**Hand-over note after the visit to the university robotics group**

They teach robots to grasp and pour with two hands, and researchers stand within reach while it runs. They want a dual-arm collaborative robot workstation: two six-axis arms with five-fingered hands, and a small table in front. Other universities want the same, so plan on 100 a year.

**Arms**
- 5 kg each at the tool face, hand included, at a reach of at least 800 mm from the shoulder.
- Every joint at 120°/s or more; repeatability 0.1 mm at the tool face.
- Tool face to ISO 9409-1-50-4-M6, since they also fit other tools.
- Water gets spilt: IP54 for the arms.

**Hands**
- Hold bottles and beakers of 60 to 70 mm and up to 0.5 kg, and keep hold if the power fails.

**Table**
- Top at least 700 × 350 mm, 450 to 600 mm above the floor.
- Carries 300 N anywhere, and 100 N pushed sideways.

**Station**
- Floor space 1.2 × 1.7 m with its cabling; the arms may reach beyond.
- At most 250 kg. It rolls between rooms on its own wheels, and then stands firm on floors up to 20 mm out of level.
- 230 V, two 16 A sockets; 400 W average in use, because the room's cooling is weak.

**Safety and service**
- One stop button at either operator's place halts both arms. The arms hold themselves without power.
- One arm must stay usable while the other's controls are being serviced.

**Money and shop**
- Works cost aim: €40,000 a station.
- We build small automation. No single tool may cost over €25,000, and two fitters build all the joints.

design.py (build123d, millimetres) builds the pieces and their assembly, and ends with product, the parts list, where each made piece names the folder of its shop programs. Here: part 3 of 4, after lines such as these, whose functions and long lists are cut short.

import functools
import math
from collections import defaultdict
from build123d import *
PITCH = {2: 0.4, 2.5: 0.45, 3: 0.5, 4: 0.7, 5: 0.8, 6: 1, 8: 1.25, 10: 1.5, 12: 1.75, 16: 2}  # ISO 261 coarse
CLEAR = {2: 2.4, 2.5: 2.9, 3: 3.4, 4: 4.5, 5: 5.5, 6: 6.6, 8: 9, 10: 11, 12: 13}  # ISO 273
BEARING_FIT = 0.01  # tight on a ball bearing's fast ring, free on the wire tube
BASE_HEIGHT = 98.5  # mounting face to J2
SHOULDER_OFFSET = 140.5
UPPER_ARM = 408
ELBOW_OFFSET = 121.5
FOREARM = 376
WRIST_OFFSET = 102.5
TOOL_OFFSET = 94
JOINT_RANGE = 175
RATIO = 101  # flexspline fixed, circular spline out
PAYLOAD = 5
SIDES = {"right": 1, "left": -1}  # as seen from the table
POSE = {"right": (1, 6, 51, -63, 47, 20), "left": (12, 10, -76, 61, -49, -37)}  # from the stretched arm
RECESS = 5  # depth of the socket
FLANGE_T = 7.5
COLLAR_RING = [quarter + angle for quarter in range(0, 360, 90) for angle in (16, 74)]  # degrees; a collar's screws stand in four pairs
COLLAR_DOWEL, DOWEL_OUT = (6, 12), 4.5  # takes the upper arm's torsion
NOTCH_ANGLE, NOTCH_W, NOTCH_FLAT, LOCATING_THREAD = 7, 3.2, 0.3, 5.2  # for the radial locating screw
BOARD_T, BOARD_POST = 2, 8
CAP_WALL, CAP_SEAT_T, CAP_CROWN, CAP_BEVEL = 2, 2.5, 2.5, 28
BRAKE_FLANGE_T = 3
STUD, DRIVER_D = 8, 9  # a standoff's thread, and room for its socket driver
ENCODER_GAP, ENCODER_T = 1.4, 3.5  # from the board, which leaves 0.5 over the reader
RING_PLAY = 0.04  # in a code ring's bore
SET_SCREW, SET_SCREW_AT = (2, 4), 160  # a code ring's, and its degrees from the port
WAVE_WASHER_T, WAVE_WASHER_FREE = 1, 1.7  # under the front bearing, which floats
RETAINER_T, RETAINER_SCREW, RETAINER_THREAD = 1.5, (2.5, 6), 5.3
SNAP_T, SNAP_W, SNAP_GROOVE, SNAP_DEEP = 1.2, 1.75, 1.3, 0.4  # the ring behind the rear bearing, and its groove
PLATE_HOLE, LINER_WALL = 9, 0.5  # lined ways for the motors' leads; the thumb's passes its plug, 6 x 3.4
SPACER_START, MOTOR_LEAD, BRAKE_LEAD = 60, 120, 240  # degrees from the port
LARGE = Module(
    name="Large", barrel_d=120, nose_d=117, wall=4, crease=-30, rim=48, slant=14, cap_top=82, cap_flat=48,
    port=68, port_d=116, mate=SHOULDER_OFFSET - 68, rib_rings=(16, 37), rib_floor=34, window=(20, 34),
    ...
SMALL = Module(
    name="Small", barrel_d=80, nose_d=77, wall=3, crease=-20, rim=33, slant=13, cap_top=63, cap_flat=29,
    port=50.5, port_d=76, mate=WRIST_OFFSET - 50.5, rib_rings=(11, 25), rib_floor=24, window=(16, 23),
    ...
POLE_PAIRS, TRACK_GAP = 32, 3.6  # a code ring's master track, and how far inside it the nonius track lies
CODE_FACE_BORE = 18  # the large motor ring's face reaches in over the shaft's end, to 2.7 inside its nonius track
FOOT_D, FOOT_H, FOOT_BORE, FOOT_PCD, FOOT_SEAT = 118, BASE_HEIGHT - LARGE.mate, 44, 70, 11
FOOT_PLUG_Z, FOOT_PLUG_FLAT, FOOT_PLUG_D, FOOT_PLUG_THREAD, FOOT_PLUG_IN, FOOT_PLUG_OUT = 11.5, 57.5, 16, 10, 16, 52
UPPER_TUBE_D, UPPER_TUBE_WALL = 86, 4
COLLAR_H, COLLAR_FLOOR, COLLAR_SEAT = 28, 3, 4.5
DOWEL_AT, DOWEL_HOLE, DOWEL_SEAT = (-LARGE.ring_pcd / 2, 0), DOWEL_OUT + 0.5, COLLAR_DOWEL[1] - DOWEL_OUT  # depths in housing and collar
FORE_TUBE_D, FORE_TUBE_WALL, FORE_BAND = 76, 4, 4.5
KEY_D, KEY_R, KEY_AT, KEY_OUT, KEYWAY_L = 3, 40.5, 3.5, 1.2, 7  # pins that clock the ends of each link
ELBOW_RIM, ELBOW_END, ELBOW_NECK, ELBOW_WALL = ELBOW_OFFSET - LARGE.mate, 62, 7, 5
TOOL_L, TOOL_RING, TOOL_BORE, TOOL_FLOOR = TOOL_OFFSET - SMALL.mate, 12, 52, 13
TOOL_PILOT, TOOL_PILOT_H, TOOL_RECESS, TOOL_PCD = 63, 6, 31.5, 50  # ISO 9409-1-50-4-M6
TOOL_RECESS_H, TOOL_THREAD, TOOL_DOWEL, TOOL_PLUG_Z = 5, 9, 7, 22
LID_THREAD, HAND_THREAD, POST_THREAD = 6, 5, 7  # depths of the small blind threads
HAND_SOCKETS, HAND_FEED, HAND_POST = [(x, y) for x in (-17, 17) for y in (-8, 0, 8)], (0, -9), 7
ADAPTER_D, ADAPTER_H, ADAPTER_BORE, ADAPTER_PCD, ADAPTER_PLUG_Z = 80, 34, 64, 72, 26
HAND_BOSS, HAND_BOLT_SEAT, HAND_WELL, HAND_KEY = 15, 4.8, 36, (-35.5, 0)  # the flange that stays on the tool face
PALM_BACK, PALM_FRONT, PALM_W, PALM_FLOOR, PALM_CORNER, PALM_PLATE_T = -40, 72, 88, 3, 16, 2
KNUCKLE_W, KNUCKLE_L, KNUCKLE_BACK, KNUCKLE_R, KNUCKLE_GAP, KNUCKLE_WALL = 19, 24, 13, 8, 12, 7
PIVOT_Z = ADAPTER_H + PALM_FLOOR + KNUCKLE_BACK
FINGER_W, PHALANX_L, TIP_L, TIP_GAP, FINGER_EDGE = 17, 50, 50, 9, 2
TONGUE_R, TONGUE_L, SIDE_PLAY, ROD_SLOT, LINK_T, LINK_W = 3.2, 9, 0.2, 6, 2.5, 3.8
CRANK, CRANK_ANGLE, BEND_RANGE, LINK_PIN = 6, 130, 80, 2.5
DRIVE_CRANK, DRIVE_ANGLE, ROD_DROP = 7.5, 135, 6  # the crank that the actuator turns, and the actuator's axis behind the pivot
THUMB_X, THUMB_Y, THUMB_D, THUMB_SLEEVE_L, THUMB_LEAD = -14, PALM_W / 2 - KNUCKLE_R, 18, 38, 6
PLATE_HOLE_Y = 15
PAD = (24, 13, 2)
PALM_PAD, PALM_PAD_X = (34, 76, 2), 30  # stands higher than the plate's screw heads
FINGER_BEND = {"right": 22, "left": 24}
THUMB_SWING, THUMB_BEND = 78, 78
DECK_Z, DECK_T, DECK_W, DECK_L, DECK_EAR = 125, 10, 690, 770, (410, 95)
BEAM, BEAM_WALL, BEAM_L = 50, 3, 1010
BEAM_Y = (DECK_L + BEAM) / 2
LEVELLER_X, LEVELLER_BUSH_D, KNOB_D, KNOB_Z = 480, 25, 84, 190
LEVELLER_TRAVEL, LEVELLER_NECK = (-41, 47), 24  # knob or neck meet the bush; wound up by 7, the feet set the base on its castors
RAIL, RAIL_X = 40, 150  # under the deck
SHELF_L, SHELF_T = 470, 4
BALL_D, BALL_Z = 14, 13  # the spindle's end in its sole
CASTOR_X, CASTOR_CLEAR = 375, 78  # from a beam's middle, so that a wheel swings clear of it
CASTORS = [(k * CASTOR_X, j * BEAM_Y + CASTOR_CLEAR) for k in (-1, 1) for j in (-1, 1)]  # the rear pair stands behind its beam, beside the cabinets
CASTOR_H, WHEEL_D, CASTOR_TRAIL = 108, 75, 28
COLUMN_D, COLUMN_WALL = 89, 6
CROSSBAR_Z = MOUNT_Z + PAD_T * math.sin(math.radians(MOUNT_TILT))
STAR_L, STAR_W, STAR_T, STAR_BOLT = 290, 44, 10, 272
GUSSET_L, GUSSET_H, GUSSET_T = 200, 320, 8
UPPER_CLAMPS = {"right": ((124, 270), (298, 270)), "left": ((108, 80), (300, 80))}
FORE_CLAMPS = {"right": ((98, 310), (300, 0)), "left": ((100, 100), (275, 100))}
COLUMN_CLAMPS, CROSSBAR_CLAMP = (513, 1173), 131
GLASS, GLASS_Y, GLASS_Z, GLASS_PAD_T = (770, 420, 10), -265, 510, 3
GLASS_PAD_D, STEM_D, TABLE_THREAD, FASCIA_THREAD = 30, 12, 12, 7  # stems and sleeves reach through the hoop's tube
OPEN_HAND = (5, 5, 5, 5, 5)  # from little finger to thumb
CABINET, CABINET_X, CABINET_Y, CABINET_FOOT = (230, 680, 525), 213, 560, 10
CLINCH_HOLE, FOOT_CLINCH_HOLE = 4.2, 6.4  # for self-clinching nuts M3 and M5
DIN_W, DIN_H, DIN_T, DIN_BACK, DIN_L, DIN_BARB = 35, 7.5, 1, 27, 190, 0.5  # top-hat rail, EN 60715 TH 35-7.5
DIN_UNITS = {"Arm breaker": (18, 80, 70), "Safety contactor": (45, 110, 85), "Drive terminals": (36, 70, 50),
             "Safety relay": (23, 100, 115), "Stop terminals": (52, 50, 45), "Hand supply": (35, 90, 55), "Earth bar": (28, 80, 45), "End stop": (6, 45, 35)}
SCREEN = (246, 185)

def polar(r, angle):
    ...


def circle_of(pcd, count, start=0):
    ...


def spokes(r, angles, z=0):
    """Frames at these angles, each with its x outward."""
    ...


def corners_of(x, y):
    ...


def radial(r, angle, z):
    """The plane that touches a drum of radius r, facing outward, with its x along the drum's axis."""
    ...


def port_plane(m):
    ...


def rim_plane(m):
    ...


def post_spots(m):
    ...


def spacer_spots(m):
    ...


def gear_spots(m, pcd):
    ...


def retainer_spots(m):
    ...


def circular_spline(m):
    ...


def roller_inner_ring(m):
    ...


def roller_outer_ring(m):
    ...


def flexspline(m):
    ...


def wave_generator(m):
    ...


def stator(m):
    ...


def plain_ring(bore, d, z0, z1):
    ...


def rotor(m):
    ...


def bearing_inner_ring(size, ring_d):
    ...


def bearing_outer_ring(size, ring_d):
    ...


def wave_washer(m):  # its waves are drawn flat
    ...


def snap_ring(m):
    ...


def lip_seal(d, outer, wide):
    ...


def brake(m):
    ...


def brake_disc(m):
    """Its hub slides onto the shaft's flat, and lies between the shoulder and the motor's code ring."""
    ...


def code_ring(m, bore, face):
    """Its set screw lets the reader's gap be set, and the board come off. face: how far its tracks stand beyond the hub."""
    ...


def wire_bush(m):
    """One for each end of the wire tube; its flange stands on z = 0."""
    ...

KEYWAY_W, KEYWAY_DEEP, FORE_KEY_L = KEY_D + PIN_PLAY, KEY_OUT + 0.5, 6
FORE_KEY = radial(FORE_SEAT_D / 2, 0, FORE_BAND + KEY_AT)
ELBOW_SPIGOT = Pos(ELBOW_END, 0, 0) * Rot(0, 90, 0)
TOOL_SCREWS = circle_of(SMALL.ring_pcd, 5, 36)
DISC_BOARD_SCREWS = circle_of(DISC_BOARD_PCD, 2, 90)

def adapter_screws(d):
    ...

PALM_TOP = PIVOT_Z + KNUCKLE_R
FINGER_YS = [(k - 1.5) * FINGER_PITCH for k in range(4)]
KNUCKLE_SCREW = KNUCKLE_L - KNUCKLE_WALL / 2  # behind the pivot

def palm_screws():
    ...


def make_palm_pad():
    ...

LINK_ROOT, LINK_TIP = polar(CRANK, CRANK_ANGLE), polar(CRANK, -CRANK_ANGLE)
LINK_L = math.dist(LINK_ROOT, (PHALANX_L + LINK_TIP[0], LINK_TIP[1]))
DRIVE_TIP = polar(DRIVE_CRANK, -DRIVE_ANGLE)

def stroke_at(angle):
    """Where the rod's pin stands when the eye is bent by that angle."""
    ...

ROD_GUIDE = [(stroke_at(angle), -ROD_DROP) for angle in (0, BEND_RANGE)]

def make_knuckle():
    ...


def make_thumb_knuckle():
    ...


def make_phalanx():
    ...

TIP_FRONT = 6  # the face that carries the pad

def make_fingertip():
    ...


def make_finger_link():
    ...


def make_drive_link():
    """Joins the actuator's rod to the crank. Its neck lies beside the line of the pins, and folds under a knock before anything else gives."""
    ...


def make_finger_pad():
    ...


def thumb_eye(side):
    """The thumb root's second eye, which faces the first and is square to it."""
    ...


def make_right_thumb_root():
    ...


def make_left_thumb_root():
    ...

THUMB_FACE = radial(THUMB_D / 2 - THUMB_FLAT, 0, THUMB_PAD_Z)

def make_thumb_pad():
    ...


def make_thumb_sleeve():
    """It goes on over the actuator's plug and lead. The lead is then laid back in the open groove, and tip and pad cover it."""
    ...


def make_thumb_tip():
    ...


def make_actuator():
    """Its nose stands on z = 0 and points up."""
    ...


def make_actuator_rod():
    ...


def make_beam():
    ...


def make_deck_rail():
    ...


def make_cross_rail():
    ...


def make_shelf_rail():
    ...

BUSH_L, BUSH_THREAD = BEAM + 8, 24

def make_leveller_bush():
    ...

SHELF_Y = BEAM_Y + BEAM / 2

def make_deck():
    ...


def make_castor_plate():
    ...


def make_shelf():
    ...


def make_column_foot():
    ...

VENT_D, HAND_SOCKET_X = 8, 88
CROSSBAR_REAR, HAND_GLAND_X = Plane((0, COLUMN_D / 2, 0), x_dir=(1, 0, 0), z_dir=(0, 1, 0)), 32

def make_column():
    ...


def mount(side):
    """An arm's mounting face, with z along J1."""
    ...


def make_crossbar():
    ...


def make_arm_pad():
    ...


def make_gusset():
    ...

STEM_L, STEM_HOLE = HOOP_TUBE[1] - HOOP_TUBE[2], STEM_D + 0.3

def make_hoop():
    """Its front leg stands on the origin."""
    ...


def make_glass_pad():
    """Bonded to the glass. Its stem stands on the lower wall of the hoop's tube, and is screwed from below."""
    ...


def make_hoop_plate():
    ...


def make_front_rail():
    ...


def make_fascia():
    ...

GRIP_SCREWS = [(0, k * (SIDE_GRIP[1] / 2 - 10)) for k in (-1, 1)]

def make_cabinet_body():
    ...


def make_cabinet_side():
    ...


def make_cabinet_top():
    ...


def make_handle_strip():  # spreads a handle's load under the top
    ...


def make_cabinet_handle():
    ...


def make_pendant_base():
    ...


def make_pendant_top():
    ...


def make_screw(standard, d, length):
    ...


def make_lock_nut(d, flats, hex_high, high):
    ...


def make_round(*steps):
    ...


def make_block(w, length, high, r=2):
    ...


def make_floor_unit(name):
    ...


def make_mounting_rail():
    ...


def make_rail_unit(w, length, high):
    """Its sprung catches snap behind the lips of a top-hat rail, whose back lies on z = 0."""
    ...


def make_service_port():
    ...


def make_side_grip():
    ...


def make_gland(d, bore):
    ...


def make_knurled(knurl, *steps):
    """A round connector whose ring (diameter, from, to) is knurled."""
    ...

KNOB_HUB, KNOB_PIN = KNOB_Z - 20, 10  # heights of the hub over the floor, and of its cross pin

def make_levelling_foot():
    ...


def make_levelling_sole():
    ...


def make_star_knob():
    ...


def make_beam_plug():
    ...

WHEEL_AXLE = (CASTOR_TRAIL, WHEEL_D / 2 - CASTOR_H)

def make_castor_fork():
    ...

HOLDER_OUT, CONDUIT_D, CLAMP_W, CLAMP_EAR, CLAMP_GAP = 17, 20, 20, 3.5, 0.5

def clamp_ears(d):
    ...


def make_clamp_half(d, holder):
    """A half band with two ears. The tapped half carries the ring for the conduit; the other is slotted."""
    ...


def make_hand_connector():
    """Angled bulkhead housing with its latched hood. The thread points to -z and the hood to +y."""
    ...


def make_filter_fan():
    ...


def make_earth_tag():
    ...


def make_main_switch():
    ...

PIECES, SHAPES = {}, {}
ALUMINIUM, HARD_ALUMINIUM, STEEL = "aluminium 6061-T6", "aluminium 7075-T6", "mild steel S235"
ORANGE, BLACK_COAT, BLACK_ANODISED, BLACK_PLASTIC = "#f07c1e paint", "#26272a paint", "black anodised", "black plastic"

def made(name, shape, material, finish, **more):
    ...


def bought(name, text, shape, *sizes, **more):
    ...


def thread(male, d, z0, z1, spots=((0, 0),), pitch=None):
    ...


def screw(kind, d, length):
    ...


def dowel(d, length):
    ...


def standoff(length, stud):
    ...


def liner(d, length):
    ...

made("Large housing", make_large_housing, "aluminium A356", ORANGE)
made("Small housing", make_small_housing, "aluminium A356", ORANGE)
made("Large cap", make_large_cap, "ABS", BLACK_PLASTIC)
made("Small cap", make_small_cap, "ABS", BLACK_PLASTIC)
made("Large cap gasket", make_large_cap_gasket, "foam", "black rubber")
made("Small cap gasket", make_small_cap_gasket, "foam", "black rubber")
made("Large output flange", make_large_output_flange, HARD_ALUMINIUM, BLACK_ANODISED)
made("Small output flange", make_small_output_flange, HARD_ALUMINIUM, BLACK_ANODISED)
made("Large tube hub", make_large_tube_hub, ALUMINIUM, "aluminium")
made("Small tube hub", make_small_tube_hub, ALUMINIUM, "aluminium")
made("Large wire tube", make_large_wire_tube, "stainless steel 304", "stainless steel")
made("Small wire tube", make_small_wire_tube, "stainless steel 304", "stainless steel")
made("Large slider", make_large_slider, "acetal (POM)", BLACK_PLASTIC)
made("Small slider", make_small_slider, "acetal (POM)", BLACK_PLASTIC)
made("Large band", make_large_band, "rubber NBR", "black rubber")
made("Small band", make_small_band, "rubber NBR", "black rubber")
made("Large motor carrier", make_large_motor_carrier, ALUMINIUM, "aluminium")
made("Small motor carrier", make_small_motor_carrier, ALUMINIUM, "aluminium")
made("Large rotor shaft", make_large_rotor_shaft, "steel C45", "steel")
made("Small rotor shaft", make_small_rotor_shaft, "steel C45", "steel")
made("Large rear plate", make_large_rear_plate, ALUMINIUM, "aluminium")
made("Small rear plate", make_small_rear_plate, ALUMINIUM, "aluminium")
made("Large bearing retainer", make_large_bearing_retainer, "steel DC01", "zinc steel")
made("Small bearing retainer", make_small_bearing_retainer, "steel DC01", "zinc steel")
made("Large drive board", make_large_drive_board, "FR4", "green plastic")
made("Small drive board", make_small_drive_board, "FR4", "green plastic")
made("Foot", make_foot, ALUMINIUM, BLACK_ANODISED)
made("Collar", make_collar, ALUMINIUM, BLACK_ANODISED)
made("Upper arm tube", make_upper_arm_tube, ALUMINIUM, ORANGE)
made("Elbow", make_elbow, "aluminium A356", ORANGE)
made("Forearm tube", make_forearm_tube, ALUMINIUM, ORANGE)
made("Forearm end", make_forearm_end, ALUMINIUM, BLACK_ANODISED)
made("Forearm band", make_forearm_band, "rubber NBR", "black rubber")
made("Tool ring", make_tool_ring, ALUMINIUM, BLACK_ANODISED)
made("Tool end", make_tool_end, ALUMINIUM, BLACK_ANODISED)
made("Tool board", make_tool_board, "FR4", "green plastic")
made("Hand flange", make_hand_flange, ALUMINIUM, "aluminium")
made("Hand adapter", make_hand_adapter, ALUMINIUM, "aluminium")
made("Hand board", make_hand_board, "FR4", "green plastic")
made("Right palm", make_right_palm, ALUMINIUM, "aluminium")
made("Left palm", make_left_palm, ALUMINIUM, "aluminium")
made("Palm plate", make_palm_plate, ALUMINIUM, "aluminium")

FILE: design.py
made("Palm pad", make_palm_pad, "rubber NBR", "light grey rubber")
made("Knuckle", make_knuckle, HARD_ALUMINIUM, "aluminium")
made("Thumb knuckle", make_thumb_knuckle, HARD_ALUMINIUM, "aluminium")
made("Phalanx", make_phalanx, HARD_ALUMINIUM, "aluminium")
made("Fingertip", make_fingertip, ALUMINIUM, "aluminium")
made("Finger link", make_finger_link, "stainless steel 304", "stainless steel")
made("Drive link", make_drive_link, "phosphor bronze", "bronze")
made("Finger pad", make_finger_pad, "rubber NBR", "black rubber")
made("Right thumb root", make_right_thumb_root, HARD_ALUMINIUM, "aluminium")
made("Left thumb root", make_left_thumb_root, HARD_ALUMINIUM, "aluminium")
made("Thumb sleeve", make_thumb_sleeve, ALUMINIUM, "aluminium")
made("Thumb pad", make_thumb_pad, "rubber NBR", "light grey rubber")
made("Thumb tip", make_thumb_tip, "rubber NBR", "black rubber")
made("Beam", make_beam, STEEL, BLACK_COAT)
made("Deck rail", make_deck_rail, STEEL, BLACK_COAT)
made("Cross rail", make_cross_rail, STEEL, BLACK_COAT)
made("Shelf rail", make_shelf_rail, STEEL, BLACK_COAT)
made("Leveller bush", make_leveller_bush, STEEL, BLACK_COAT)
made("Deck", make_deck, STEEL, BLACK_COAT)
made("Castor plate", make_castor_plate, STEEL, BLACK_COAT)
made("Shelf", make_shelf, STEEL, BLACK_COAT)
made("Column foot", make_column_foot, STEEL, BLACK_COAT)
made("Column", make_column, STEEL, BLACK_COAT)
made("Crossbar", make_crossbar, STEEL, BLACK_COAT)
made("Arm pad", make_arm_pad, STEEL, BLACK_COAT)
made("Gusset", make_gusset, STEEL, BLACK_COAT)
made("Hoop", make_hoop, STEEL, BLACK_COAT)
made("Hoop plate", make_hoop_plate, STEEL, BLACK_COAT)
made("Glass pad", make_glass_pad, ALUMINIUM, BLACK_ANODISED)
made("Front rail", make_front_rail, ALUMINIUM, BLACK_COAT)
made("Fascia", make_fascia, ALUMINIUM, "aluminium")
made("Cabinet body", make_cabinet_body, "steel DC01", BLACK_COAT)
made("Cabinet side", make_cabinet_side, "steel DC01", BLACK_COAT)
made("Cabinet top", make_cabinet_top, "steel DC01", BLACK_COAT)
made("Handle strip", make_handle_strip, STEEL, BLACK_COAT)
made("Cabinet handle", make_cabinet_handle, "stainless steel 304", "stainless steel")
made("Pendant base", make_pendant_base, "ABS", "#e2551e plastic")
made("Pendant top", make_pendant_top, "ABS", BLACK_PLASTIC)


def buy_module_parts(m, size, torque, holds, grams):
    reducer = f"strain wave reducer, high-torque hat type with crossed roller output bearing, size {size}, 100:1"
    motor = f"frameless servo motor {m.stator_d} x {m.stack[1] - m.stack[0]}, 48 V, {torque}"
    holder, bearing = f"spring-applied holding brake 48 V 5 W, {holds} N m", f"BEARING {m.bearing_name}"
    for (name, text, shape, finish), mass in zip([
            ("circular spline", reducer, circular_spline, "steel"), ("roller inner ring", reducer, roller_inner_ring, "steel"),
            ("roller outer ring", reducer, roller_outer_ring, "steel"), ("flexspline", reducer, flexspline, "steel"),
            ("wave generator", reducer, wave_generator, "steel"), ("stator", motor, stator, "copper"), ("rotor", motor, rotor, "blackened steel"),
            ("brake", holder, brake, "zinc steel"), ("brake disc", holder, brake_disc, "blackened steel")], grams):
        bought(f"{m.name} {name}", text, shape, m, material="steel", finish=finish, grams=mass)
    PIECES[f"{m.name} circular spline"]["threads"] = thread(False, m.screw, m.back, m.back + m.spline_w - 1, circle_of(m.spline_pcd, m.gear_screws, 180 / m.gear_screws))
    steady = "shielded thin ball bearing {}, {} x {} x {}".format(m.tube_bearing_name, *m.tube_bearing)
    for kind, shape in (("inner", bearing_inner_ring), ("outer", bearing_outer_ring)):
        bought(f"{m.name} bearing {kind} ring", bearing, shape, m.bearing, m.inner_ring_d)
        bought(f"{m.name} tube bearing {kind} ring", steady, shape, m.tube_bearing, m.tube_ring_d, material="bearing steel 100Cr6", finish="steel")
    bought(f"{m.name} wave washer", f"bearing preload wave washer for bore {m.bearing[1]}, free height {WAVE_WASHER_FREE}, {m.preload} N at {WAVE_WASHER_T}", wave_washer, m,
           material="spring steel", finish="blackened steel", flexible=True)
    bought(f"{m.name} snap ring", f"lugless circlip SW {m.bearing[0]} x {SNAP_T}", snap_ring, m, material="spring steel", finish="blackened steel", flexible=True)
    for kind, d, (outer, wide) in (("shaft", m.bearing[0], m.seal), ("tube", m.tube[0], m.tube_seal)):
        bought(f"{m.name} {kind} seal", f"radial lip seal {d} x {outer} x {wide}", lip_seal, d - 2 * BEARING_FIT, outer, wide, material="rubber NBR", finish="black rubber")
    for kind, (bore, _) in m.code_rings.items():
        face = m.code_face if kind == "motor" else 0
        bought(f"{m.name} {kind} encoder", f"magnetic nonius code ring {m.encoder_d} x {CODE_FACE_BORE if face else bore:.0f}, {POLE_PAIRS} pairs of {m.pole} poles, on a steel hub of bore {bore:.0f}",
               code_ring, m, bore, face, material="steel", finish="blackened steel",
               threads=[{"male": False, "d": SET_SCREW[0], "pitch": PITCH[SET_SCREW[0]], "from": [m.encoder_d / 2, 0, 0], "to": [(bore - RING_PLAY) / 2, 0, 0]}])
    bought(f"{m.name} wire bush", f"silicone grommet bush for a {m.tube[0] - 2 * m.tube[1]:g} hole", wire_bush, m, material="silicone", finish="white rubber")


buy_module_parts(LARGE, 25, "0.14 N m/A, 0.2 ohm, 1.7 N m rated, 3.2 N m peak", 1.6, (230, 300, 590, 120, 150, 620, 260, 370, 60))
buy_module_parts(SMALL, 14, "0.115 N m/A, 1 ohm, 0.3 N m rated, 0.8 N m peak", 0.22, (65, 90, 180, 40, 45, 170, 55, 85, 20))
ACTUATOR = "micro linear servo actuator 8 V 4 W with lead screw, clevis and force sensor, stroke 11, 100 N, static load 400 N"
CASTOR_UNIT = "swivel castor 75 with M12 stem, 100 kg"
bought("Actuator", ACTUATOR, make_actuator, material="aluminium", finish=BLACK_ANODISED, grams=19, threads=thread(True, 8, 0, 7, pitch=0.75))
bought("Actuator rod", ACTUATOR, make_actuator_rod, material="stainless steel", finish="stainless steel", grams=4)
bought("Main plug", "circular panel socket with potted leads 350 long, and its keyed plug, 250 V 30 A, earth and CAN", make_knurled, (23, 5, 15),
       (0, -FOOT_PLUG_IN), (14, -FOOT_PLUG_IN, 1), (14, -8), (FOOT_PLUG_D, -8), (FOOT_PLUG_D, 0), (19.5, 0), (19.5, 5), (23, 5), (23, 15), (19, 15), (16, 38),
       (20, 38), (20, 46, 1), (13, 46), (12, FOOT_PLUG_OUT), (0, FOOT_PLUG_OUT), material="brass", finish="nickel", grams=80, threads=thread(True, FOOT_PLUG_D, 0, -8, pitch=1))
bought("Tool socket", "M8 socket, 8 pins, 30 V 1.5 A, with knurled cap", make_knurled, (11.5, 3, 13),
       (0, -8), (8, -8), (8, 0), (10, 0), (10, 3), (11.5, 3), (11.5, 13, 1), (0, 13),
       material="brass", finish="nickel", grams=9, threads=thread(True, 8, 0, -8, pitch=0.75))
bought("Hand plug", "M8 socket with mated plug, 4 pins, 30 V 4 A", make_round, (0, -7), (8, -7), (8, 0), (11, 0), (11, 14, 1), (0, 14),
       material="PA6", finish=BLACK_PLASTIC, grams=9, threads=thread(True, 8, 0, -7, pitch=0.75))
bought("Hand connector", "angled bulkhead connector with hood, size 3A, 4 pins, 10 A", make_hand_connector, material="zinc", finish="#77787a paint", grams=160, threads=thread(True, 20, 0, -8, pitch=1.5))
for tube_d in (FORE_TUBE_D, UPPER_TUBE_D, COLUMN_D):
    bought(f"Conduit clamp {tube_d}", f"pipe clamp half {tube_d} with conduit holder", make_clamp_half, tube_d, True, material="stainless steel", finish="stainless steel", grams=70,
           threads=[{"male": False, "d": 5, "pitch": PITCH[5], "from": [CLAMP_GAP, y, 0], "to": [CLAMP_EAR + 2, y, 0]} for y, _ in clamp_ears(tube_d)])
    bought(f"Clamp strap {tube_d}", f"pipe clamp half {tube_d}, plain", make_clamp_half, tube_d, False, material="stainless steel", finish="stainless steel", grams=45)
LEVELLER = "ball-jointed levelling foot 90, spindle M16 x 170, cross drilled"
bought("Levelling foot", LEVELLER, make_levelling_foot, material="steel", finish="blackened steel", grams=260, threads=thread(True, 16, LEVELLER_NECK, KNOB_Z + 4))
bought("Levelling sole", LEVELLER, make_levelling_sole, material="PA6-GF30", finish=BLACK_PLASTIC, grams=140)
bought("Star knob", "star knob 84, M16, cross drilled", make_star_knob, material="PA6", finish=BLACK_PLASTIC, grams=110, threads=thread(False, 16, 0, 24))
bought("Beam plug", "ribbed tube plug 50 x 50", make_beam_plug, material="HDPE", finish=BLACK_PLASTIC, grams=12)
bought("Castor fork", CASTOR_UNIT, make_castor_fork, material="steel", finish="zinc steel", grams=380, threads=thread(True, 12, 2, 25))
bought("Castor wheel", CASTOR_UNIT, make_round, (10.1, -14), (WHEEL_D, -14, -5), (WHEEL_D, 14, -5), (10.1, 14), material="PA6", finish="dark grey plastic", grams=130)
bought("Nut M12", "ISO7040 M12", make_lock_nut, 12, 18, 10.8, 14.4)
bought("Nut M4", "ISO10511 M4", make_lock_nut, 4, 7, 3.2, 5)
bought("Clinch nut", "CLINCH M3", make_round, (3, -0.9), (CLINCH_HOLE, -0.9), (CLINCH_HOLE, 0), (6.3, 0), (6.3, 1.5), (3, 1.5))
bought("Earth stud", "STUD M4x10", make_round, (0, 0), (4, 0), (4, 10, 0.5), (0, 10))
bought("Fixing stud", "STUD M4x10", make_round, (0, 0), (4, 0), (4, 10, 0.5), (0, 10))
bought("Mounting rail", f"top-hat DIN rail EN 60715, {DIN_W} x {DIN_H}, {DIN_L} long", make_mounting_rail, material="steel", finish="zinc steel")
bought("Service port", "front panel Ethernet socket under a hinged lid, 44 x 112", make_service_port, material="PC", finish="dark grey plastic", grams=60, threads=thread(True, 22, 0, -24, pitch=1.5))
bought("Side grip", "panel pull 24 x 46 with brass inserts M3", make_side_grip, material="PA6", finish=BLACK_PLASTIC, threads=thread(False, 3, 0, LID_THREAD, GRIP_SCREWS))
bought("Earth tag", "ring terminal M4 for the earth wire", make_earth_tag, material="copper", finish="nickel")
bought("Crush sleeve", f"spacer sleeve {STEM_D} x {CLEAR[6]} x {STEM_L}", plain_ring, CLEAR[6], STEM_D, 0, STEM_L, material="steel", finish="zinc steel")
bought("Cabinet foot", f"screw-on equipment foot 30 x {CABINET_FOOT}, for M5", make_round, (CLEAR[5], -CABINET_FOOT), (25, -CABINET_FOOT), (30, 0), (CLEAR[5], 0),
       material="PA6-GF30", finish=BLACK_PLASTIC)
bought("Foot clinch nut", "CLINCH M5", make_round, (5, -0.9), (FOOT_CLINCH_HOLE, -0.9), (FOOT_CLINCH_HOLE, 0), (8.7, 0), (8.7, 2), (5, 2))
bought("Glass", "toughened glass 770 x 420 x 10, edges ground", make_block, *GLASS, 4, material="glass", finish="clear")
bought("Bottle", "water bottle 380 ml", make_round, (0, 0), (66, 0, -8), (66, 122, -30), (28, 160), (28, 168), (36, 168), (36, 186, 2), (0, 186), material="PET", finish="#e6e8e6 plastic", grams=400, prop=True)
bought("Cup", "beaker 66 x 96", make_round, (0, 0), (60, 0, -6), (66, 96), (60, 96), (54, 5, -4), (0, 5), material="PP", finish="white plastic", prop=True)
bought("Filter fan", "filter fan 24 V 3 W with grille", make_filter_fan, material="ABS", finish=BLACK_PLASTIC, grams=220)
bought("Main switch", "rotary main switch with circuit breaker, 2 poles, 250 V 16 A", make_main_switch, material="PA6", finish="#a02018 plastic", grams=90, threads=thread(True, 22, 0, -50, pitch=1.5))
bought("Cabinet gland", "cable gland M20 x 1.5, for 6 to 12", make_gland, 20, 9.5, material="PA6", finish=BLACK_PLASTIC, threads=thread(True, 20, 0, -8, pitch=1.5))
bought("Crossbar gland", "cable gland M16 x 1.5, for 4.5 to 10", make_gland, 16, 9.5, material="brass", finish="nickel", threads=thread(True, 16, 0, -8, pitch=1.5))

bought("Pendant gland", "cable gland M16 x 1.5 with knurled ring, for 4.5 to 10", make_knurled, (23, 3, 12),
       (9.5, -8), (16, -8), (16, 0), (20, 0), (20, 3), (23, 3), (23, 12), (17, 12), (15, 24, 1), (9.5, 24), material="brass", finish="nickel", threads=thread(True, 16, 0, -8, pitch=1.5))
for unit, rating, mass in (("Power supply", "power supply 200-240 V in, 48 V 2000 W out, limited to 42 A", 1950),
                           ("Controller", "industrial computer 48 V 60 W with two terminated CAN ports, two Ethernet ports, and a fused 24 V 2 A output", 1700),
                           ("Brake chopper", "brake chopper 54 V 25 A with resistor, 2.2 ohm, 1 kJ a stop", 450),
                           ("Dump resistor", "shunt regulator 60 V, set to 35 V, with resistor, 0.47 ohm, 120 A and 500 J a pulse", 450)):
    bought(unit, rating, make_floor_unit, unit, material="aluminium", finish="aluminium", grams=mass)
for unit, rating, mass in (("Arm breaker", "electronic circuit breaker 60 V DC 20 A; trips over 22 A in 3 s, and over 40 A or on a sagging supply in 5 ms", 120),
                           ("Safety contactor", "safety contactor 60 V DC 50 A, two make and two break poles, mirror contact, coil 24 V", 400),
                           ("Drive terminals", "two-pole distribution terminal block 60 A, 2 x 6 ways", 110),
                           ("Safety relay", "two-channel stop relay 24 V 3 W with cross-fault detection, feedback loop and monitored reset", 200),
                           ("Stop terminals", "terminal block of ten pluggable through terminals", 70),
                           ("Hand supply", "DC converter 36-72 V in, with fuse, 8 V 4 A out", 150),
                           ("Earth bar", "protective earth terminal block of seven ways", 60),
                           ("End stop", "end clip", 5)):
    bought(unit, f"{rating}, for DIN rail", make_rail_unit, *DIN_UNITS[unit], material="PA6-GF30 V0", finish="light grey plastic", grams=mass)
bought("Touch screen", "12.1 inch touch display module 24 V 10 W", make_block, SCREEN[0] + 12, SCREEN[1] + 12, 12, material="glass", finish="white plastic", grams=900)
bought("Stop button", "emergency stop button 22, four break contacts, 24 V 3 A", make_round, (0, -36), (22, -36), (22, 0), (38, 0), (38, 2), (22, 2), (22, 10), (30, 10), (29, 24, -4), (0, 24),
       material="PA6", finish="red plastic", grams=45, threads=thread(True, 22, 0, -36, pitch=1.5))
bought("Power button", "lit push button 16, two make contacts, 24 V 1 A", make_round, (0, -24), (16, -24), (16, 0), (19, 0), (19, 2, 0.8), (0, 2), material="stainless steel", finish="stainless steel", grams=15,
       threads=thread(True, 16, 0, -24, pitch=1))
bought("Tapping screw", "TAPPING 2.9x13", make_screw, "TAPPING", 2.9, 13)


# ======== Putting it together

places, bodies = defaultdict(list), defaultdict(list, frame=[])
joins, joints, stops, loops, couples, drives, tools, cables = [], [], [], [], [], [], [], []
FLIP = Rot(180, 0, 0)


def point(frame, *xyz):
    return list((frame * Pos(*xyz)).position)


def way(frame, *xyz):
    return list(((frame * Pos(*xyz)).position - frame.position).normalized())


def spread(frame, spots, z=0, turn=Location()):
    return [frame * Pos(x, y, z) * turn for x, y in spots]


def around(frame, pcd, count, start=0, z=0):
    """Frames on a pitch circle, each with its x outward."""
    return [frame * Rot(0, 0, start + 360 * k / count) * Pos(pcd / 2, 0, z) for k in range(count)]


def join(kind, first, *others):
    joins.extend([first, other, kind] for other in others)


def hinge(name, on, moves, frame, axis=(0, 0, 1), **more):
    joints.append({"name": name, "type": "hinge", "on": on, "moves": moves, "at": point(frame, 0, 0, 0), "axis": way(frame, *axis), **more})


def place(piece, body, frame):
    places[piece].append(frame)
    bodies[body].append(copy := f"{piece}-{len(places[piece])}")
    return copy


class Bench:
    """A sub-assembly and the steps that build it."""

    def __init__(self, name, body="frame"):
        self.name, self.body, self.steps = name, body, []

    def step(self, names, frame, side=(0, 0, 1), travel=60, **more):
        self.steps.append({"put": names, **({"from": way(frame, *side), "travel": travel} if self.steps else {}), **more})

    def put(self, piece, frames, side=(0, 0, 1), travel=60, body=None, **more):
        """Places one copy or a list of them, coming from that side of their own frame."""
        several = isinstance(frames, list)
        names = [place(piece, body or self.body, frame) for frame in (frames if several else [frames])]
        self.step(names, frames[0] if several else frames, side, travel, **more)
        return names if several else names[0]

    def steer(self, piece, frames, *moves, body=None):
        """Places copies one by one, by way of these moves in their own frames, counted from their place outward."""
        for frame in frames:
            self.steps.append({"put": [place(piece, body or self.body, frame)], "path": [list(Vector(point(frame, *move)) - frame.position) for move in moves]})
        return [step["put"][0] for step in self.steps[-len(frames):]]

    def fit(self, other, frame, side=(0, 0, 1), travel=200, **more):
        self.steps.append({"group": other.name, "steps": other.steps})
        self.step(["@" + other.name], frame, side, travel, **more)


BELOW = (0, 0, -1)


def ring_screws(bench, m, seat, grip=FLANGE_T):
    bench.put(screw("Hex", m.screw, round(m.ring_screw - FLANGE_T + grip)), [seat * frame * Rot(0, 0, 30) for frame in spokes(m.ring_pcd / 2, m.ring, grip - RECESS)])


def locating_screw(bench, body, seat, outside):
    bench.put(screw("Cap", 3, 6), seat * radial(outside / 2 - NOTCH_FLAT, NOTCH_ANGLE, -RECESS / 2).location, travel=12, body=body)


def fit_code_ring(bench, m, kind, at, body):
    bore, z = m.code_rings[kind]
    middle = at * Pos(0, 0, z + ENCODER_T / 2) * Rot(0, 0, SET_SCREW_AT)
    bench.put(f"{m.name} {kind} encoder", middle, body=body)
    bench.put(screw("Set", *SET_SCREW), middle * radial((bore - RING_PLAY) / 2 + SET_SCREW[1], 0, 0).location, travel=12, body=body)


def build_module(name, m, at, seat, case, output, case_turns):
    """One joint module. at: its housing; seat: the socket that its flange sits in; case, output: their bodies."""
    out, fast = seat * Pos(0, 0, m.mate), f"{name} rotor"
    piece = lambda kind: f"{m.name} {kind}"
    unit, carrier, shaft = Bench(name, case), Bench(f"{name} carrier", case), Bench(f"{name} shaft", fast)
    tube, shield = Bench(f"{name} tube", output), Bench(f"{name} rear plate", case)

    pot = carrier.put(piece("motor carrier"), at)
    join("press", pot, carrier.put(piece("shaft seal"), at * Pos(0, 0, m.carrier), BELOW))
    join("glue", pot, carrier.put(liner(m.lead_notch, 3), at * radial(m.carrier_d / 2 - 0.2, MOTOR_LEAD, m.lead_hole).location))
    join("glue", pot, coils := carrier.put(piece("stator"), at, travel=80))
    carrier.put(piece("wave washer"), at * Pos(0, 0, m.washer), travel=80)

    spindle = shaft.put(piece("rotor shaft"), at)
    join("glue", spindle, magnets := shaft.put(piece("rotor"), at, travel=100))
    shield.put(piece("rear plate"), at)
    for bench, z in ((shaft, m.front_bearing), (shield, m.rear_bearing)):
        rings = [place(piece("bearing inner ring"), fast, at * Pos(0, 0, z)), place(piece("bearing outer ring"), case, at * Pos(0, 0, z))]
        bench.step(rings, at, BELOW)
        join("press", spindle, rings[0])
    shield.put(piece("bearing retainer"), at * Pos(0, 0, m.rear_bearing - RETAINER_T), BELOW)
    shield.put(screw("Button", *RETAINER_SCREW), spread(at, retainer_spots(m), m.rear_bearing - RETAINER_T, FLIP))
    shaft.fit(shield, at, travel=60)  # pressed on by the inner ring, through the plate's bore
    shaft.put(piece("snap ring"), at * Pos(0, 0, m.snap_ring))
    rings = [place(piece("tube bearing outer ring"), fast, at * Pos(0, 0, m.tube_seat)), place(piece("tube bearing inner ring"), output, out * Pos(0, 0, m.tube_seat))]
    shaft.step(rings, at)
    join("press", spindle, rings[0], shaft.put(piece("tube seal"), at * Pos(0, 0, m.cam[0]), BELOW))

    shell = unit.put(piece("housing"), at)
    unit.put(piece("band"), at, BELOW)
    unit.put(piece("slider"), at, BELOW)
    unit.fit(carrier, at, BELOW)
    unit.fit(shaft, at)
    unit.put(standoff(m.standoff, STUD), [frame * Rot(0, 0, 30) for frame in around(at, m.post_pcd, m.posts, 180 / m.posts, m.plate + m.ear)])
    gear = [place(piece(kind), body, frame) for kind, body, frame in (
        ("wave generator", fast, at), ("flexspline", case, at), ("roller outer ring", case, at), ("roller inner ring", output, out), ("circular spline", output, out))]
    unit.step(gear, at, BELOW)
    join("press", spindle, gear[0])  # the shaft's rear end, still open, stands on the anvil
    unit.put(screw("Cap", m.screw, m.gear_screw), spread(at, gear_spots(m, m.race_pcd), m.race, FLIP))

    unit.put(piece("output flange"), out, BELOW, body=output)
    unit.put(screw("Cap", m.screw, 10), spread(out, circle_of(m.spline_pcd, m.gear_screws, 180 / m.gear_screws), m.face + m.screw + 0.2, FLIP), body=output)
    hub = tube.put(piece("tube hub"), out)
    join("glue", hub, pipe := tube.put(piece("wire tube"), out))
    join("press", hub, tube.put(piece("wire bush"), out * Pos(0, 0, m.face) * FLIP))
    unit.fit(tube, at, BELOW)
    unit.put(screw("Sunk", 2.5, 6), spread(out, circle_of(m.hub_pcd, 4, 45), m.face, FLIP), body=output)

    unit.step([place(piece("brake disc"), fast, at), place(piece("brake"), case, at)], at)
    unit.put(standoff(m.spacer, STUD), spread(at, spacer_spots(m), m.brake + BRAKE_FLANGE_T))
    fit_code_ring(unit, m, "motor", at, fast)
    unit.put(piece("drive board"), at * Pos(0, 0, m.board))
    unit.put(screw("Pan", 3, 6), spread(at, spacer_spots(m), m.board + BOARD_T))
    fit_code_ring(unit, m, "output", at, output)
    join("press", pipe, unit.put(piece("wire bush"), out * Pos(0, 0, m.tube_end), body=output))
    join("glue", shell, unit.put(piece("cap gasket"), at * rim_plane(m).location))
    unit.put(piece("cap"), at)  # it comes off once more, when the next module's wires are plugged in
    unit.put(screw("Cap", 3, 8), spread(at, post_spots(m), m.cap_seat + CAP_SEAT_T))

    hinge(fast, case, fast, at)
    couples.append({"follows": fast, "drive": name, "ratio": -RATIO if case_turns else RATIO, "between": [gear[0], gear[1 if case_turns else 4]], "unit": True})
    drives.append({"joint": name, "by": [coils, magnets], "rated": m.rated, "peak": m.peak, "speed": m.speed, "brake": True})
    module_leads(m, at, case)
    return unit


def bent(angle):
    return Rot(0, -angle, 0)


def cross_pin(bench, body, frame, spot, d, length):
    return bench.put(dowel(d, length), frame * Pos(spot[0], length / 2, spot[1]) * Rot(90, 0, 0), travel=length + 10, body=body)


def build_knuckle(name, at, body, angle, piece="Knuckle"):
    """A knuckle with its actuator, whose pin stands where it bends the eye by that angle."""
    bench, rod, x = Bench(name, body), f"{name} rod", stroke_at(angle)
    block = bench.put(piece, at)
    unit = [place("Actuator", body, at * Pos(-KNUCKLE_L, 0, -ROD_DROP) * Rot(0, 90, 0)), place("Actuator rod", rod, at * Pos(x, 0, -ROD_DROP))]
    bench.step(unit, at, (-1, 0, 0))
    join("press", unit[1], pin := cross_pin(bench, rod, at, (x, -ROD_DROP), 3, 18))
    travel = [end - x for end, _ in ROD_GUIDE]
    joints.append({"name": name, "type": "slide", "on": body, "moves": rod, "at": point(at, x, 0, -ROD_DROP), "axis": way(at, 1, 0, 0), "range": travel})
    stops.extend({"joint": name, "at": end, "between": [pin, block]} for end in travel)
    drives.append({"joint": name, "by": unit, "rated": 70, "peak": 100, "speed": 15})
    return bench, block


def link_frame(start, end, at):
    """A flat link from one pin to another, in the middle of the finger."""
    return Plane(start.position, x_dir=end.position - start.position, z_dir=way(at, 0, 1, 0)).offset(-LINK_T / 2).location


def fit_drive_link(bench, name, crank, knuckle, angle):
    """Pins the link to the crank, which lies on the bench; the rod's pin takes its other eye later."""
    link, eye = f"{name} drive link", knuckle * bent(angle)
    start, end = knuckle * Pos(stroke_at(angle), 0, -ROD_DROP), eye * Pos(DRIVE_TIP[0], 0, DRIVE_TIP[1])
    bench.put("Drive link", link_frame(start, end, knuckle), (0, 1, 0), 8, body=link)
    join("press", crank, cross_pin(bench, bench.body, eye, DRIVE_TIP, 3, 10))
    hinge(link, f"{name} rod", link, start, (0, -1, 0))
    loops.append({"between": [link, bench.body], "at": list(end.position), "axis": way(eye, 0, -1, 0)})


def tip_angle(angle):
    """How far the crossed link bends the fingertip when the phalanx is bent by that angle."""
    x, z = polar(CRANK, CRANK_ANGLE - angle)
    reach = math.hypot(x - PHALANX_L, z)
    return math.degrees(math.atan2(z, x - PHALANX_L) + math.acos((reach ** 2 + CRANK ** 2 - LINK_L ** 2) / (2 * reach * CRANK))) + CRANK_ANGLE - 360


def build_finger(name, at, hand, angle):
    bench, block = build_knuckle(name, at, hand, angle)
    first, last, link = f"{name} phalanx", f"{name} tip", f"{name} link"
    phalanx = at * bent(angle)
    tip = phalanx * Pos(PHALANX_L, 0, 0) * bent(tip_angle(angle))
    root, end = at * Pos(LINK_ROOT[0], 0, LINK_ROOT[1]), tip * Pos(LINK_TIP[0], 0, LINK_TIP[1])
    outer, chain = Bench(last, last), Bench(first, first)
    nail = outer.put("Fingertip", tip)
    join("glue", nail, outer.put("Finger pad", tip * Pos(TIP_L - 3 - PAD[0] / 2, 0, TIP_FRONT)))
    outer.put("Finger link", link_frame(root, end, at), (-1, 0, 0), body=link)
    join("press", nail, cross_pin(outer, last, tip, LINK_TIP, LINK_PIN, 8))
    bone = chain.put("Phalanx", phalanx)
    fit_drive_link(chain, name, bone, at, angle)
    chain.fit(outer, phalanx, travel=40)
    join("press", bone, cross_pin(chain, first, tip, (0, 0), 3, 16))
    bench.fit(chain, phalanx, (polar(1, 180 - CRANK_ANGLE)[0], 0, polar(1, 180 - CRANK_ANGLE)[1]), 40)
    join("press", block, cross_pin(bench, hand, at, (0, 0), 3, 18), cross_pin(bench, hand, at, LINK_ROOT, LINK_PIN, 18))
    bench.steps.append(bench.steps.pop(2))  # the rod's pin goes in last, through guide, clevis and link
    hinge(first, hand, first, at, (0, -1, 0))
    hinge(last, first, last, tip, (0, -1, 0))
    hinge(link, hand, link, root, (0, -1, 0))
    loops.append({"between": [link, last], "at": list(end.position), "axis": way(at, 0, -1, 0)})
    return bench


def build_thumb(arm, at, hand, plate):
    """The thumb, with the palm's plate screwed to its first knuckle."""
    swing, bend, root_body, thumb = f"{arm} thumb swing", f"{arm} thumb bend", f"{arm} thumb root", f"{arm} thumb"
    root = at * bent(THUMB_SWING)
    eye = root * thumb_eye(SIDES[arm])
    knuckle = eye * bent(-THUMB_BEND)
    sleeve = knuckle * Pos(-KNUCKLE_L, 0, -ROD_DROP) * Rot(0, -90, 0)
    bench, block = build_knuckle(swing, at, hand, THUMB_SWING)
    lid = bench.put("Palm plate", plate, (0, 0, SIDES[arm]))
    join("glue", lid, bench.put(liner(PLATE_HOLE, PALM_PLATE_T), plate * Pos(0, PLATE_HOLE_Y, PALM_PLATE_T), (0, 0, SIDES[arm])))
    join("glue", lid, bench.put("Palm pad", plate * Pos(PALM_PAD_X, 0, PALM_PLATE_T if SIDES[arm] > 0 else -PALM_PAD[2]), (0, 0, SIDES[arm])))
    bench.put(screw("Button", 2.5, 6), at * Pos(-KNUCKLE_SCREW, 0, KNUCKLE_R + PALM_PLATE_T))
    middle = Bench(root_body, root_body)
    cranks = middle.put(f"{arm.title()} thumb root", root)
    fit_drive_link(middle, swing, cranks, at, THUMB_SWING)
    fit_drive_link(middle, bend, cranks, knuckle, THUMB_BEND)
    bench.fit(middle, root, (1, 0, 0), 60)
    join("press", block, cross_pin(bench, hand, at, (0, 0), 3, 18))
    bench.steps.append(bench.steps.pop(2))
    outer, block = build_knuckle(bend, knuckle, thumb, THUMB_BEND, "Thumb knuckle")
    drive_pin = outer.steps.pop()
    join("glue", drives[-1]["by"][0], shell := outer.put("Thumb sleeve", sleeve), outer.put("Thumb tip", sleeve * Pos(0, 0, THUMB_SLEEVE_L)))
    join("glue", shell, outer.put("Thumb pad", sleeve * THUMB_FACE.location, travel=10))
    bench.fit(outer, eye, (-1, 0, 0), 40)
    join("press", block, cross_pin(bench, thumb, knuckle, (0, 0), 3, 18))
    bench.steps.append(drive_pin)
    hinge(root_body, hand, root_body, at, (0, -1, 0))
    hinge(thumb, root_body, thumb, eye, (0, 1, 0))
    return bench, sleeve


def fit_disc_board(bench, piece, floor, post=BOARD_POST, stud=6):
    spots = DISC_BOARD_SCREWS
    bench.put(standoff(post, stud), spread(floor, spots))
    bench.put(piece, floor * Pos(0, 0, post))
    bench.put(screw("Pan", 3, 6), spread(floor, spots, post + BOARD_T))


FINGERS = ("little", "ring", "middle", "index")
HAND_BACK = Pos(0, 0, ADAPTER_H) * FLIP * Rot(0, 0, 90)  # where the hand board's standoffs stand


def build_hand(station, arm, face, hand):
    """The hand is built, plugged and tried on the bench, and goes onto its flange whole."""
    side, flange, bench = SIDES[arm], Bench(f"{arm} hand flange", hand), Bench(hand, hand)
    join("press", flange.put("Hand flange", face), flange.put(dowel(6, 12), face * Pos(TOOL_PCD / 2, 0, -5), BELOW), flange.put(dowel(KEY_D, 8), face * Pos(*HAND_KEY, 0.5)))
    bench.put("Hand adapter", face)
    bench.put("Hand plug", face * radial(ADAPTER_D / 2 - 1, 0, ADAPTER_PLUG_Z).location)
    bench.put(f"{arm.title()} palm", face)
    bench.put(screw("Sunk", 3, 8), spread(face, circle_of(ADAPTER_PCD, 4, 45), ADAPTER_H + PALM_FLOOR))
    for finger, y in zip(FINGERS, FINGER_YS):
        bench.fit(build_finger(f"{arm} {finger}", face * Pos(PALM_FRONT, side * y, PIVOT_Z), hand, FINGER_BEND[arm]), face, travel=80)
    plate = face * (Pos(0, 0, PALM_TOP) if side > 0 else Pos(0, 0, PALM_TOP + PALM_PLATE_T) * FLIP)
    thumb, sleeve = build_thumb(arm, face * Pos(THUMB_X, side * THUMB_Y, PIVOT_Z) * Rot(0, 0, 90 * side), hand, plate)
    bench.fit(thumb, face, travel=80)
    for joint in joints:
        if joint["name"] in (f"{arm} middle", f"{arm} index"):  # they close fully once the thumb is out of the palm
            joint["after"] = {f"{arm} thumb bend": stroke_at(OPEN_HAND[-1]) - stroke_at(THUMB_BEND)}
    bench.steer(screw("Button", 2.5, 6), spread(face, [(x, side * y) for x, y in palm_screws()[:-1]], PALM_TOP + PALM_PLATE_T), (0, 0, 10), (0, -120 * side, 0))
    fit_disc_board(bench, "Hand board", face * HAND_BACK, HAND_POST, PALM_FLOOR)
    station.fit(flange, face, travel=30)
    station.put(screw("Cap", 6, 12), spread(face, circle_of(TOOL_PCD, 4, 45), HAND_BOLT_SEAT), body=hand)
    station.fit(bench, face, travel=30)
    for plane in adapter_screws(ADAPTER_D):
        station.put(screw("Sunk", 3, 16), face * plane.location, travel=25, body=hand)
    hand_leads(arm, face, hand, sleeve)


def build_arm(station, arm, pad):
    side, q = SIDES[arm], POSE[arm]
    links = ["frame"] + [f"{arm} {link}" for link in ("shoulder", "upper arm", "forearm", "wrist 1", "wrist 2", "hand")]
    foot = pad * Pos(0, 0, FOOT_H)
    j1 = mount(side) * Pos(0, 0, BASE_HEIGHT) * Rot(0, 0, q[0])
    j2 = j1 * Pos(SHOULDER_OFFSET, 0, 0) * Rot(0, 90, 0) * Rot(0, 0, 180 + q[1])
    j3 = j2 * Pos(UPPER_ARM, 0, 0) * Rot(0, 0, 180)
    elbow = j3 * Pos(0, 0, -ELBOW_OFFSET) * Rot(0, 0, 180 + q[2])
    j4 = elbow * Pos(FOREARM, 0, 0) * Rot(0, 180, 0)
    j5 = j4 * Pos(0, 0, -WRIST_OFFSET) * Rot(0, 0, 180 + q[3]) * Rot(0, -90, 0)
    j6 = j5 * Pos(0, 0, -WRIST_OFFSET) * Rot(0, 0, 180 + q[4]) * Rot(0, -90, 0)
    tool = j6 * Pos(0, 0, -TOOL_OFFSET) * Rot(0, 0, 180 + q[5])
    sizes, frames = [LARGE] * 3 + [SMALL] * 3, [j1, j2, j3, j4, j5, j6]
    ports = [at * port_plane(m).location for m, at in zip(sizes, frames)]
    seats = [foot, ports[0], elbow * Pos(0, 0, ELBOW_RIM), ports[4], ports[5], tool * Pos(0, 0, TOOL_L)]
    modules, units = [], []
    for k, (m, at, seat) in enumerate(zip(sizes, frames, seats)):
        name = f"{arm} J{k + 1}"
        case, output = (links[k + 1], links[k]) if k < 2 else (links[k], links[k + 1])  # J1 and J2 turn their housings
        hinge(name, links[k], links[k + 1], at, range=[-JOINT_RANGE - q[k], JOINT_RANGE - q[k]])
        units.append(build_module(name, m, at, seat, case, output, k < 2))
        modules.append((m, at, seat * Pos(0, 0, m.mate), case, output))
    units[0].steps, last_cap = units[0].steps[:-2], units[0].steps[-2:]
    for k in (0, 4, 5):
        ring_screws(units[k], sizes[k], ports[k])
    ring_screws(units[3], SMALL, ports[3], RECESS + FORE_BAND - SMALL.gap)

    upper = Bench(links[2], links[2])
    upper_tube = upper.put("Upper arm tube", ports[1] * Pos(0, 0, COLLAR_FLOOR))
    for port in ports[1:3]:
        join("glue", upper_tube, collar := upper.put("Collar", port, BELOW))
        join("press", collar, upper.put(dowel(KEY_D, 12), port * Pos(KEY_R, 0, 0.5 - RECESS), BELOW))
        join("press", collar, upper.put(dowel(*COLLAR_DOWEL), port * Pos(*DOWEL_AT, -RECESS - DOWEL_OUT), BELOW))

    fore, cuff, along = Bench(links[3], links[3]), Bench(f"{arm} forearm end", links[3]), elbow * ELBOW_SPIGOT
    key = FORE_KEY.offset(KEY_OUT - FORE_KEY_L).location
    join("press", bend := fore.put("Elbow", elbow), fore.put(dowel(KEY_D, FORE_KEY_L), along * key))
    join("press", plug := cuff.put("Forearm end", ports[3]), cuff.put(dowel(KEY_D, FORE_KEY_L), ports[3] * key))
    fore.put("Forearm band", along)
    fore_tube = fore.put("Forearm tube", along * Pos(0, 0, FORE_BAND))
    fore.fit(cuff, ports[3], BELOW, 60)
    join("glue", fore_tube, bend, plug)
    fore.put("Forearm band", ports[3], BELOW)
    ring_screws(fore, LARGE, seats[2])

    end = Bench(f"{arm} tool end", links[6])
    tools.append({"on": end.put("Tool end", tool), "at": list(tool.position), "payload_kg": PAYLOAD})
    end.put("Tool socket", tool * radial(SMALL.port_d / 2 - 1, 0, TOOL_PLUG_Z).location)
    fit_disc_board(end, "Tool board", tool * Pos(0, 0, TOOL_FLOOR))
    end.put("Tool ring", seats[5])
    end.put(screw("Sunk", 3, 12), spread(seats[5], TOOL_SCREWS, -RECESS))
    ring_screws(end, SMALL, seats[5])

    def twist_on(onto, bench, m, seat, body, socket_moves, outside=None):
        sign = 1 if socket_moves else -1
        onto.fit(bench, seat, (0, 0, -sign), 40, turn={"at": list(seat.position), "axis": way(seat, 0, 0, 1), "angle": sign * m.twist})
        locating_screw(onto, body, seat, outside or m.port_d)

    whole = Bench(f"{arm} arm")  # built and calibrated on the bench
    whole.steps += units[0].steps
    twist_on(whole, units[1], LARGE, ports[0], links[1], False)
    for bench, port, sign in ((upper, ports[1], 1), (units[2], ports[2], -1)):
        whole.fit(bench, port, (0, 0, sign), 40)
        locating_screw(whole, links[2], port, LARGE.port_d)
        whole.steer(screw("Cap", 4, 16), [port * frame for frame in spokes(LARGE.ring_pcd / 2, COLLAR_RING, COLLAR_SEAT)], (0, 0, 110), (60, 0, 0), body=links[2])
    twist_on(whole, fore, LARGE, seats[2], links[3], True)
    for bench, seat, body in zip([*units[3:], end], [*ports[3:], seats[5]], links[3:]):
        twist_on(whole, bench, SMALL, seat, body, True)

    station.put("Foot", foot)
    station.put(screw("Cap", 8, 25), spread(pad, circle_of(FOOT_PCD, 4, 45), FOOT_SEAT))
    station.put("Main plug", pad * radial(FOOT_PLUG_FLAT, 180, FOOT_PLUG_Z).location)
    ring_screws(station, LARGE, foot)
    twist_on(station, whole, LARGE, foot, links[0], False, FOOT_D)  # as it nears the foot, a cord draws the socket's leads through J1's wire tube
    station.steps += last_cap  # they are connected on J1's open board, and come off there for service
    build_hand(station, arm, tool * FLIP, links[6])

    holders = []
    for link, tube, d, frame, stations in ((2, upper_tube, UPPER_TUBE_D, j2, UPPER_CLAMPS[arm]), (3, fore_tube, FORE_TUBE_D, elbow, FORE_CLAMPS[arm])):
        for x, angle in stations:
            holders.append((links[link], fit_clamp(station, tube, d, frame * Pos(x, 0, 0) * Rot(0, 90, 0) * Rot(0, 0, angle), links[link])))
    arm_wires(modules, pad, elbow, tool)
    hand_conduit(arm, holders, tool * FLIP)


def fit_clamp(station, tube, d, frame, body="frame"):
    """Gives the middle of the clamp's conduit ring."""
    for half, side in (("Conduit clamp", 1), ("Clamp strap", -1)):
        join("clamp", station.put(f"{half} {d}", frame, (side, 0, 0), body=body), tube)
    station.put(screw("Cap", 5, 10), spread(frame * Plane.YZ.location, clamp_ears(d), -CLAMP_EAR, FLIP), travel=15, body=body)
    return frame * Pos(d / 2 + HOLDER_OUT, 0, 0)


def build_base(station):
    base, rail_z = Bench("base"), DECK_Z - DECK_T - RAIL / 2
    deck = base.put("Deck", Pos(0, 0, DECK_Z - DECK_T))
    rails = base.put("Deck rail", spread(Pos(), [(-RAIL_X, 0), (RAIL_X, 0)], rail_z, Rot(0, 0, 90)), BELOW)
    join("weld", base.put("Cross rail", Pos(0, 0, rail_z), BELOW), *rails, deck)  # all welds are MIG fillets
    join("weld", deck, *rails)
    beams = {}
    for k in (-1, 1):
        beams[k] = base.put("Beam", Pos(0, k * BEAM_Y, DECK_Z - BEAM / 2), (0, k, 0))
        bushes = base.put("Leveller bush", spread(Pos(0, k * BEAM_Y, 0), [(-LEVELLER_X, 0), (LEVELLER_X, 0)], DECK_Z - (BEAM + BUSH_L) / 2), travel=80)
        join("weld", beams[k], deck, *rails, *bushes)
    tails = base.put("Shelf rail", spread(Pos(0, BEAM_Y + (BEAM + SHELF_L) / 2, 0), [(-CABINET_X, 0), (CABINET_X, 0)], DECK_Z - SHELF_T - RAIL / 2, Rot(0, 0, 90)), (1, 0, 0))
    join("weld", beams[1], *tails)
    join("weld", base.put("Shelf", Pos(0, SHELF_Y, DECK_Z - SHELF_T)), *tails)
    join("weld", beams[1], *base.put("Castor plate", spread(Pos(), [(-CASTOR_X, SHELF_Y), (CASTOR_X, SHELF_Y)], DECK_Z - DECK_T), (0, 1, 0)))
    station.steps += base.steps
    for j in (-1, 1):
        for k in (-1, 1):
            join("press", beams[k], station.put("Beam plug", Pos(j * BEAM_L / 2, k * BEAM_Y, DECK_Z - BEAM / 2) * Rot(0, 90 * j, 0)))
    for k, fork in enumerate(spread(Pos(), CASTORS, DECK_Z - DECK_T), 1):
        fork *= Rot(0, 0, -math.copysign(90, fork.position.Y))
        wheel = fork * Pos(WHEEL_AXLE[0], 0, WHEEL_AXLE[1]) * Rot(90, 0, 0)
        station.step([place("Castor fork", "frame", fork), place("Castor wheel", f"wheel {k}", wheel)], fork, BELOW)
        hinge(f"wheel {k}", "frame", f"wheel {k}", wheel)  # the fork also swivels on its stem
    station.put("Nut M12", spread(Pos(), CASTORS, DECK_Z))
    for k, at in enumerate(spread(Pos(), corners_of(LEVELLER_X, BEAM_Y)), 1):
        name = f"leveller {k}"
        station.step([spindle := place("Levelling foot", name, at), place("Levelling sole", f"sole {k}", at)], at, BELOW, 150)
        hinge(f"sole {k}", name, f"sole {k}", at * Pos(0, 0, BALL_Z))  # it also tilts on its ball
        station.put("Star knob", at * Pos(0, 0, KNOB_HUB), body=name)
        join("press", spindle, cross_pin(station, name, at, (0, KNOB_HUB + KNOB_PIN), 4, 32))
        joints.append({"name": name, "type": "screw", "on": "frame", "moves": name, "at": point(at, 0, 0, DECK_Z - BEAM), "axis": [0, 0, 1],
                       "pitch": PITCH[16], "range": [360 * lift / PITCH[16] for lift in LEVELLER_TRAVEL]})


def build_column(station):
    column, top = Bench("column"), DECK_Z + STAR_T
    star, post = column.put("Column foot", Pos(0, 0, DECK_Z)), column.put("Column", Pos(0, 0, top))
    join("weld", star, post)
    for angle in range(0, 360, 90):
        join("weld", column.put("Gusset", Rot(0, 0, angle) * Pos(COLUMN_D / 2, GUSSET_T / 2, top) * Rot(90, 0, 0), (1, 1, 0)), star, post)
    join("weld", post, bar := column.put("Crossbar", Pos(0, 0, CROSSBAR_Z)))
    pads = {arm: mount(side) * Rot(0, 0, -90 * side) for arm, side in SIDES.items()}
    plates = [column.put("Arm pad", pad) for pad in pads.values()]
    join("weld", bar, *plates)
    station.fit(column, Pos())
    station.steer(screw("Hex", 10, 20), around(Pos(), 2 * STAR_BOLT, 4, z=top), (0, 0, 200), (400, 0, 0))
    for plate, pad, side in zip(plates, pads.values(), SIDES.values()):
        join("press", plate, station.put(dowel(6, 12), pad * Pos(FOOT_PCD / 2, 0, -7)))
        station.put("Hand connector", hand_connector(side))
        station.put("Crossbar gland", hand_gland(side))
        fit_clamp(station, bar, COLUMN_D, Pos(side * CROSSBAR_CLAMP, 0, CROSSBAR_Z) * Rot(0, 90, 0) * Rot(0, 0, 90))
    for z in COLUMN_CLAMPS:
        fit_clamp(station, post, COLUMN_D, Pos(0, 0, z) * Rot(0, 0, 90))
    return pads


def hand_gland(side):
    return Pos(side * HAND_GLAND_X, 0, CROSSBAR_Z) * CROSSBAR_REAR.location


def hand_connector(side):
    return Pos(side * HAND_SOCKET_X, -COLUMN_D / 2, CROSSBAR_Z) * Rot(90, 0, 0) * Rot(0, 0, 10 * side)
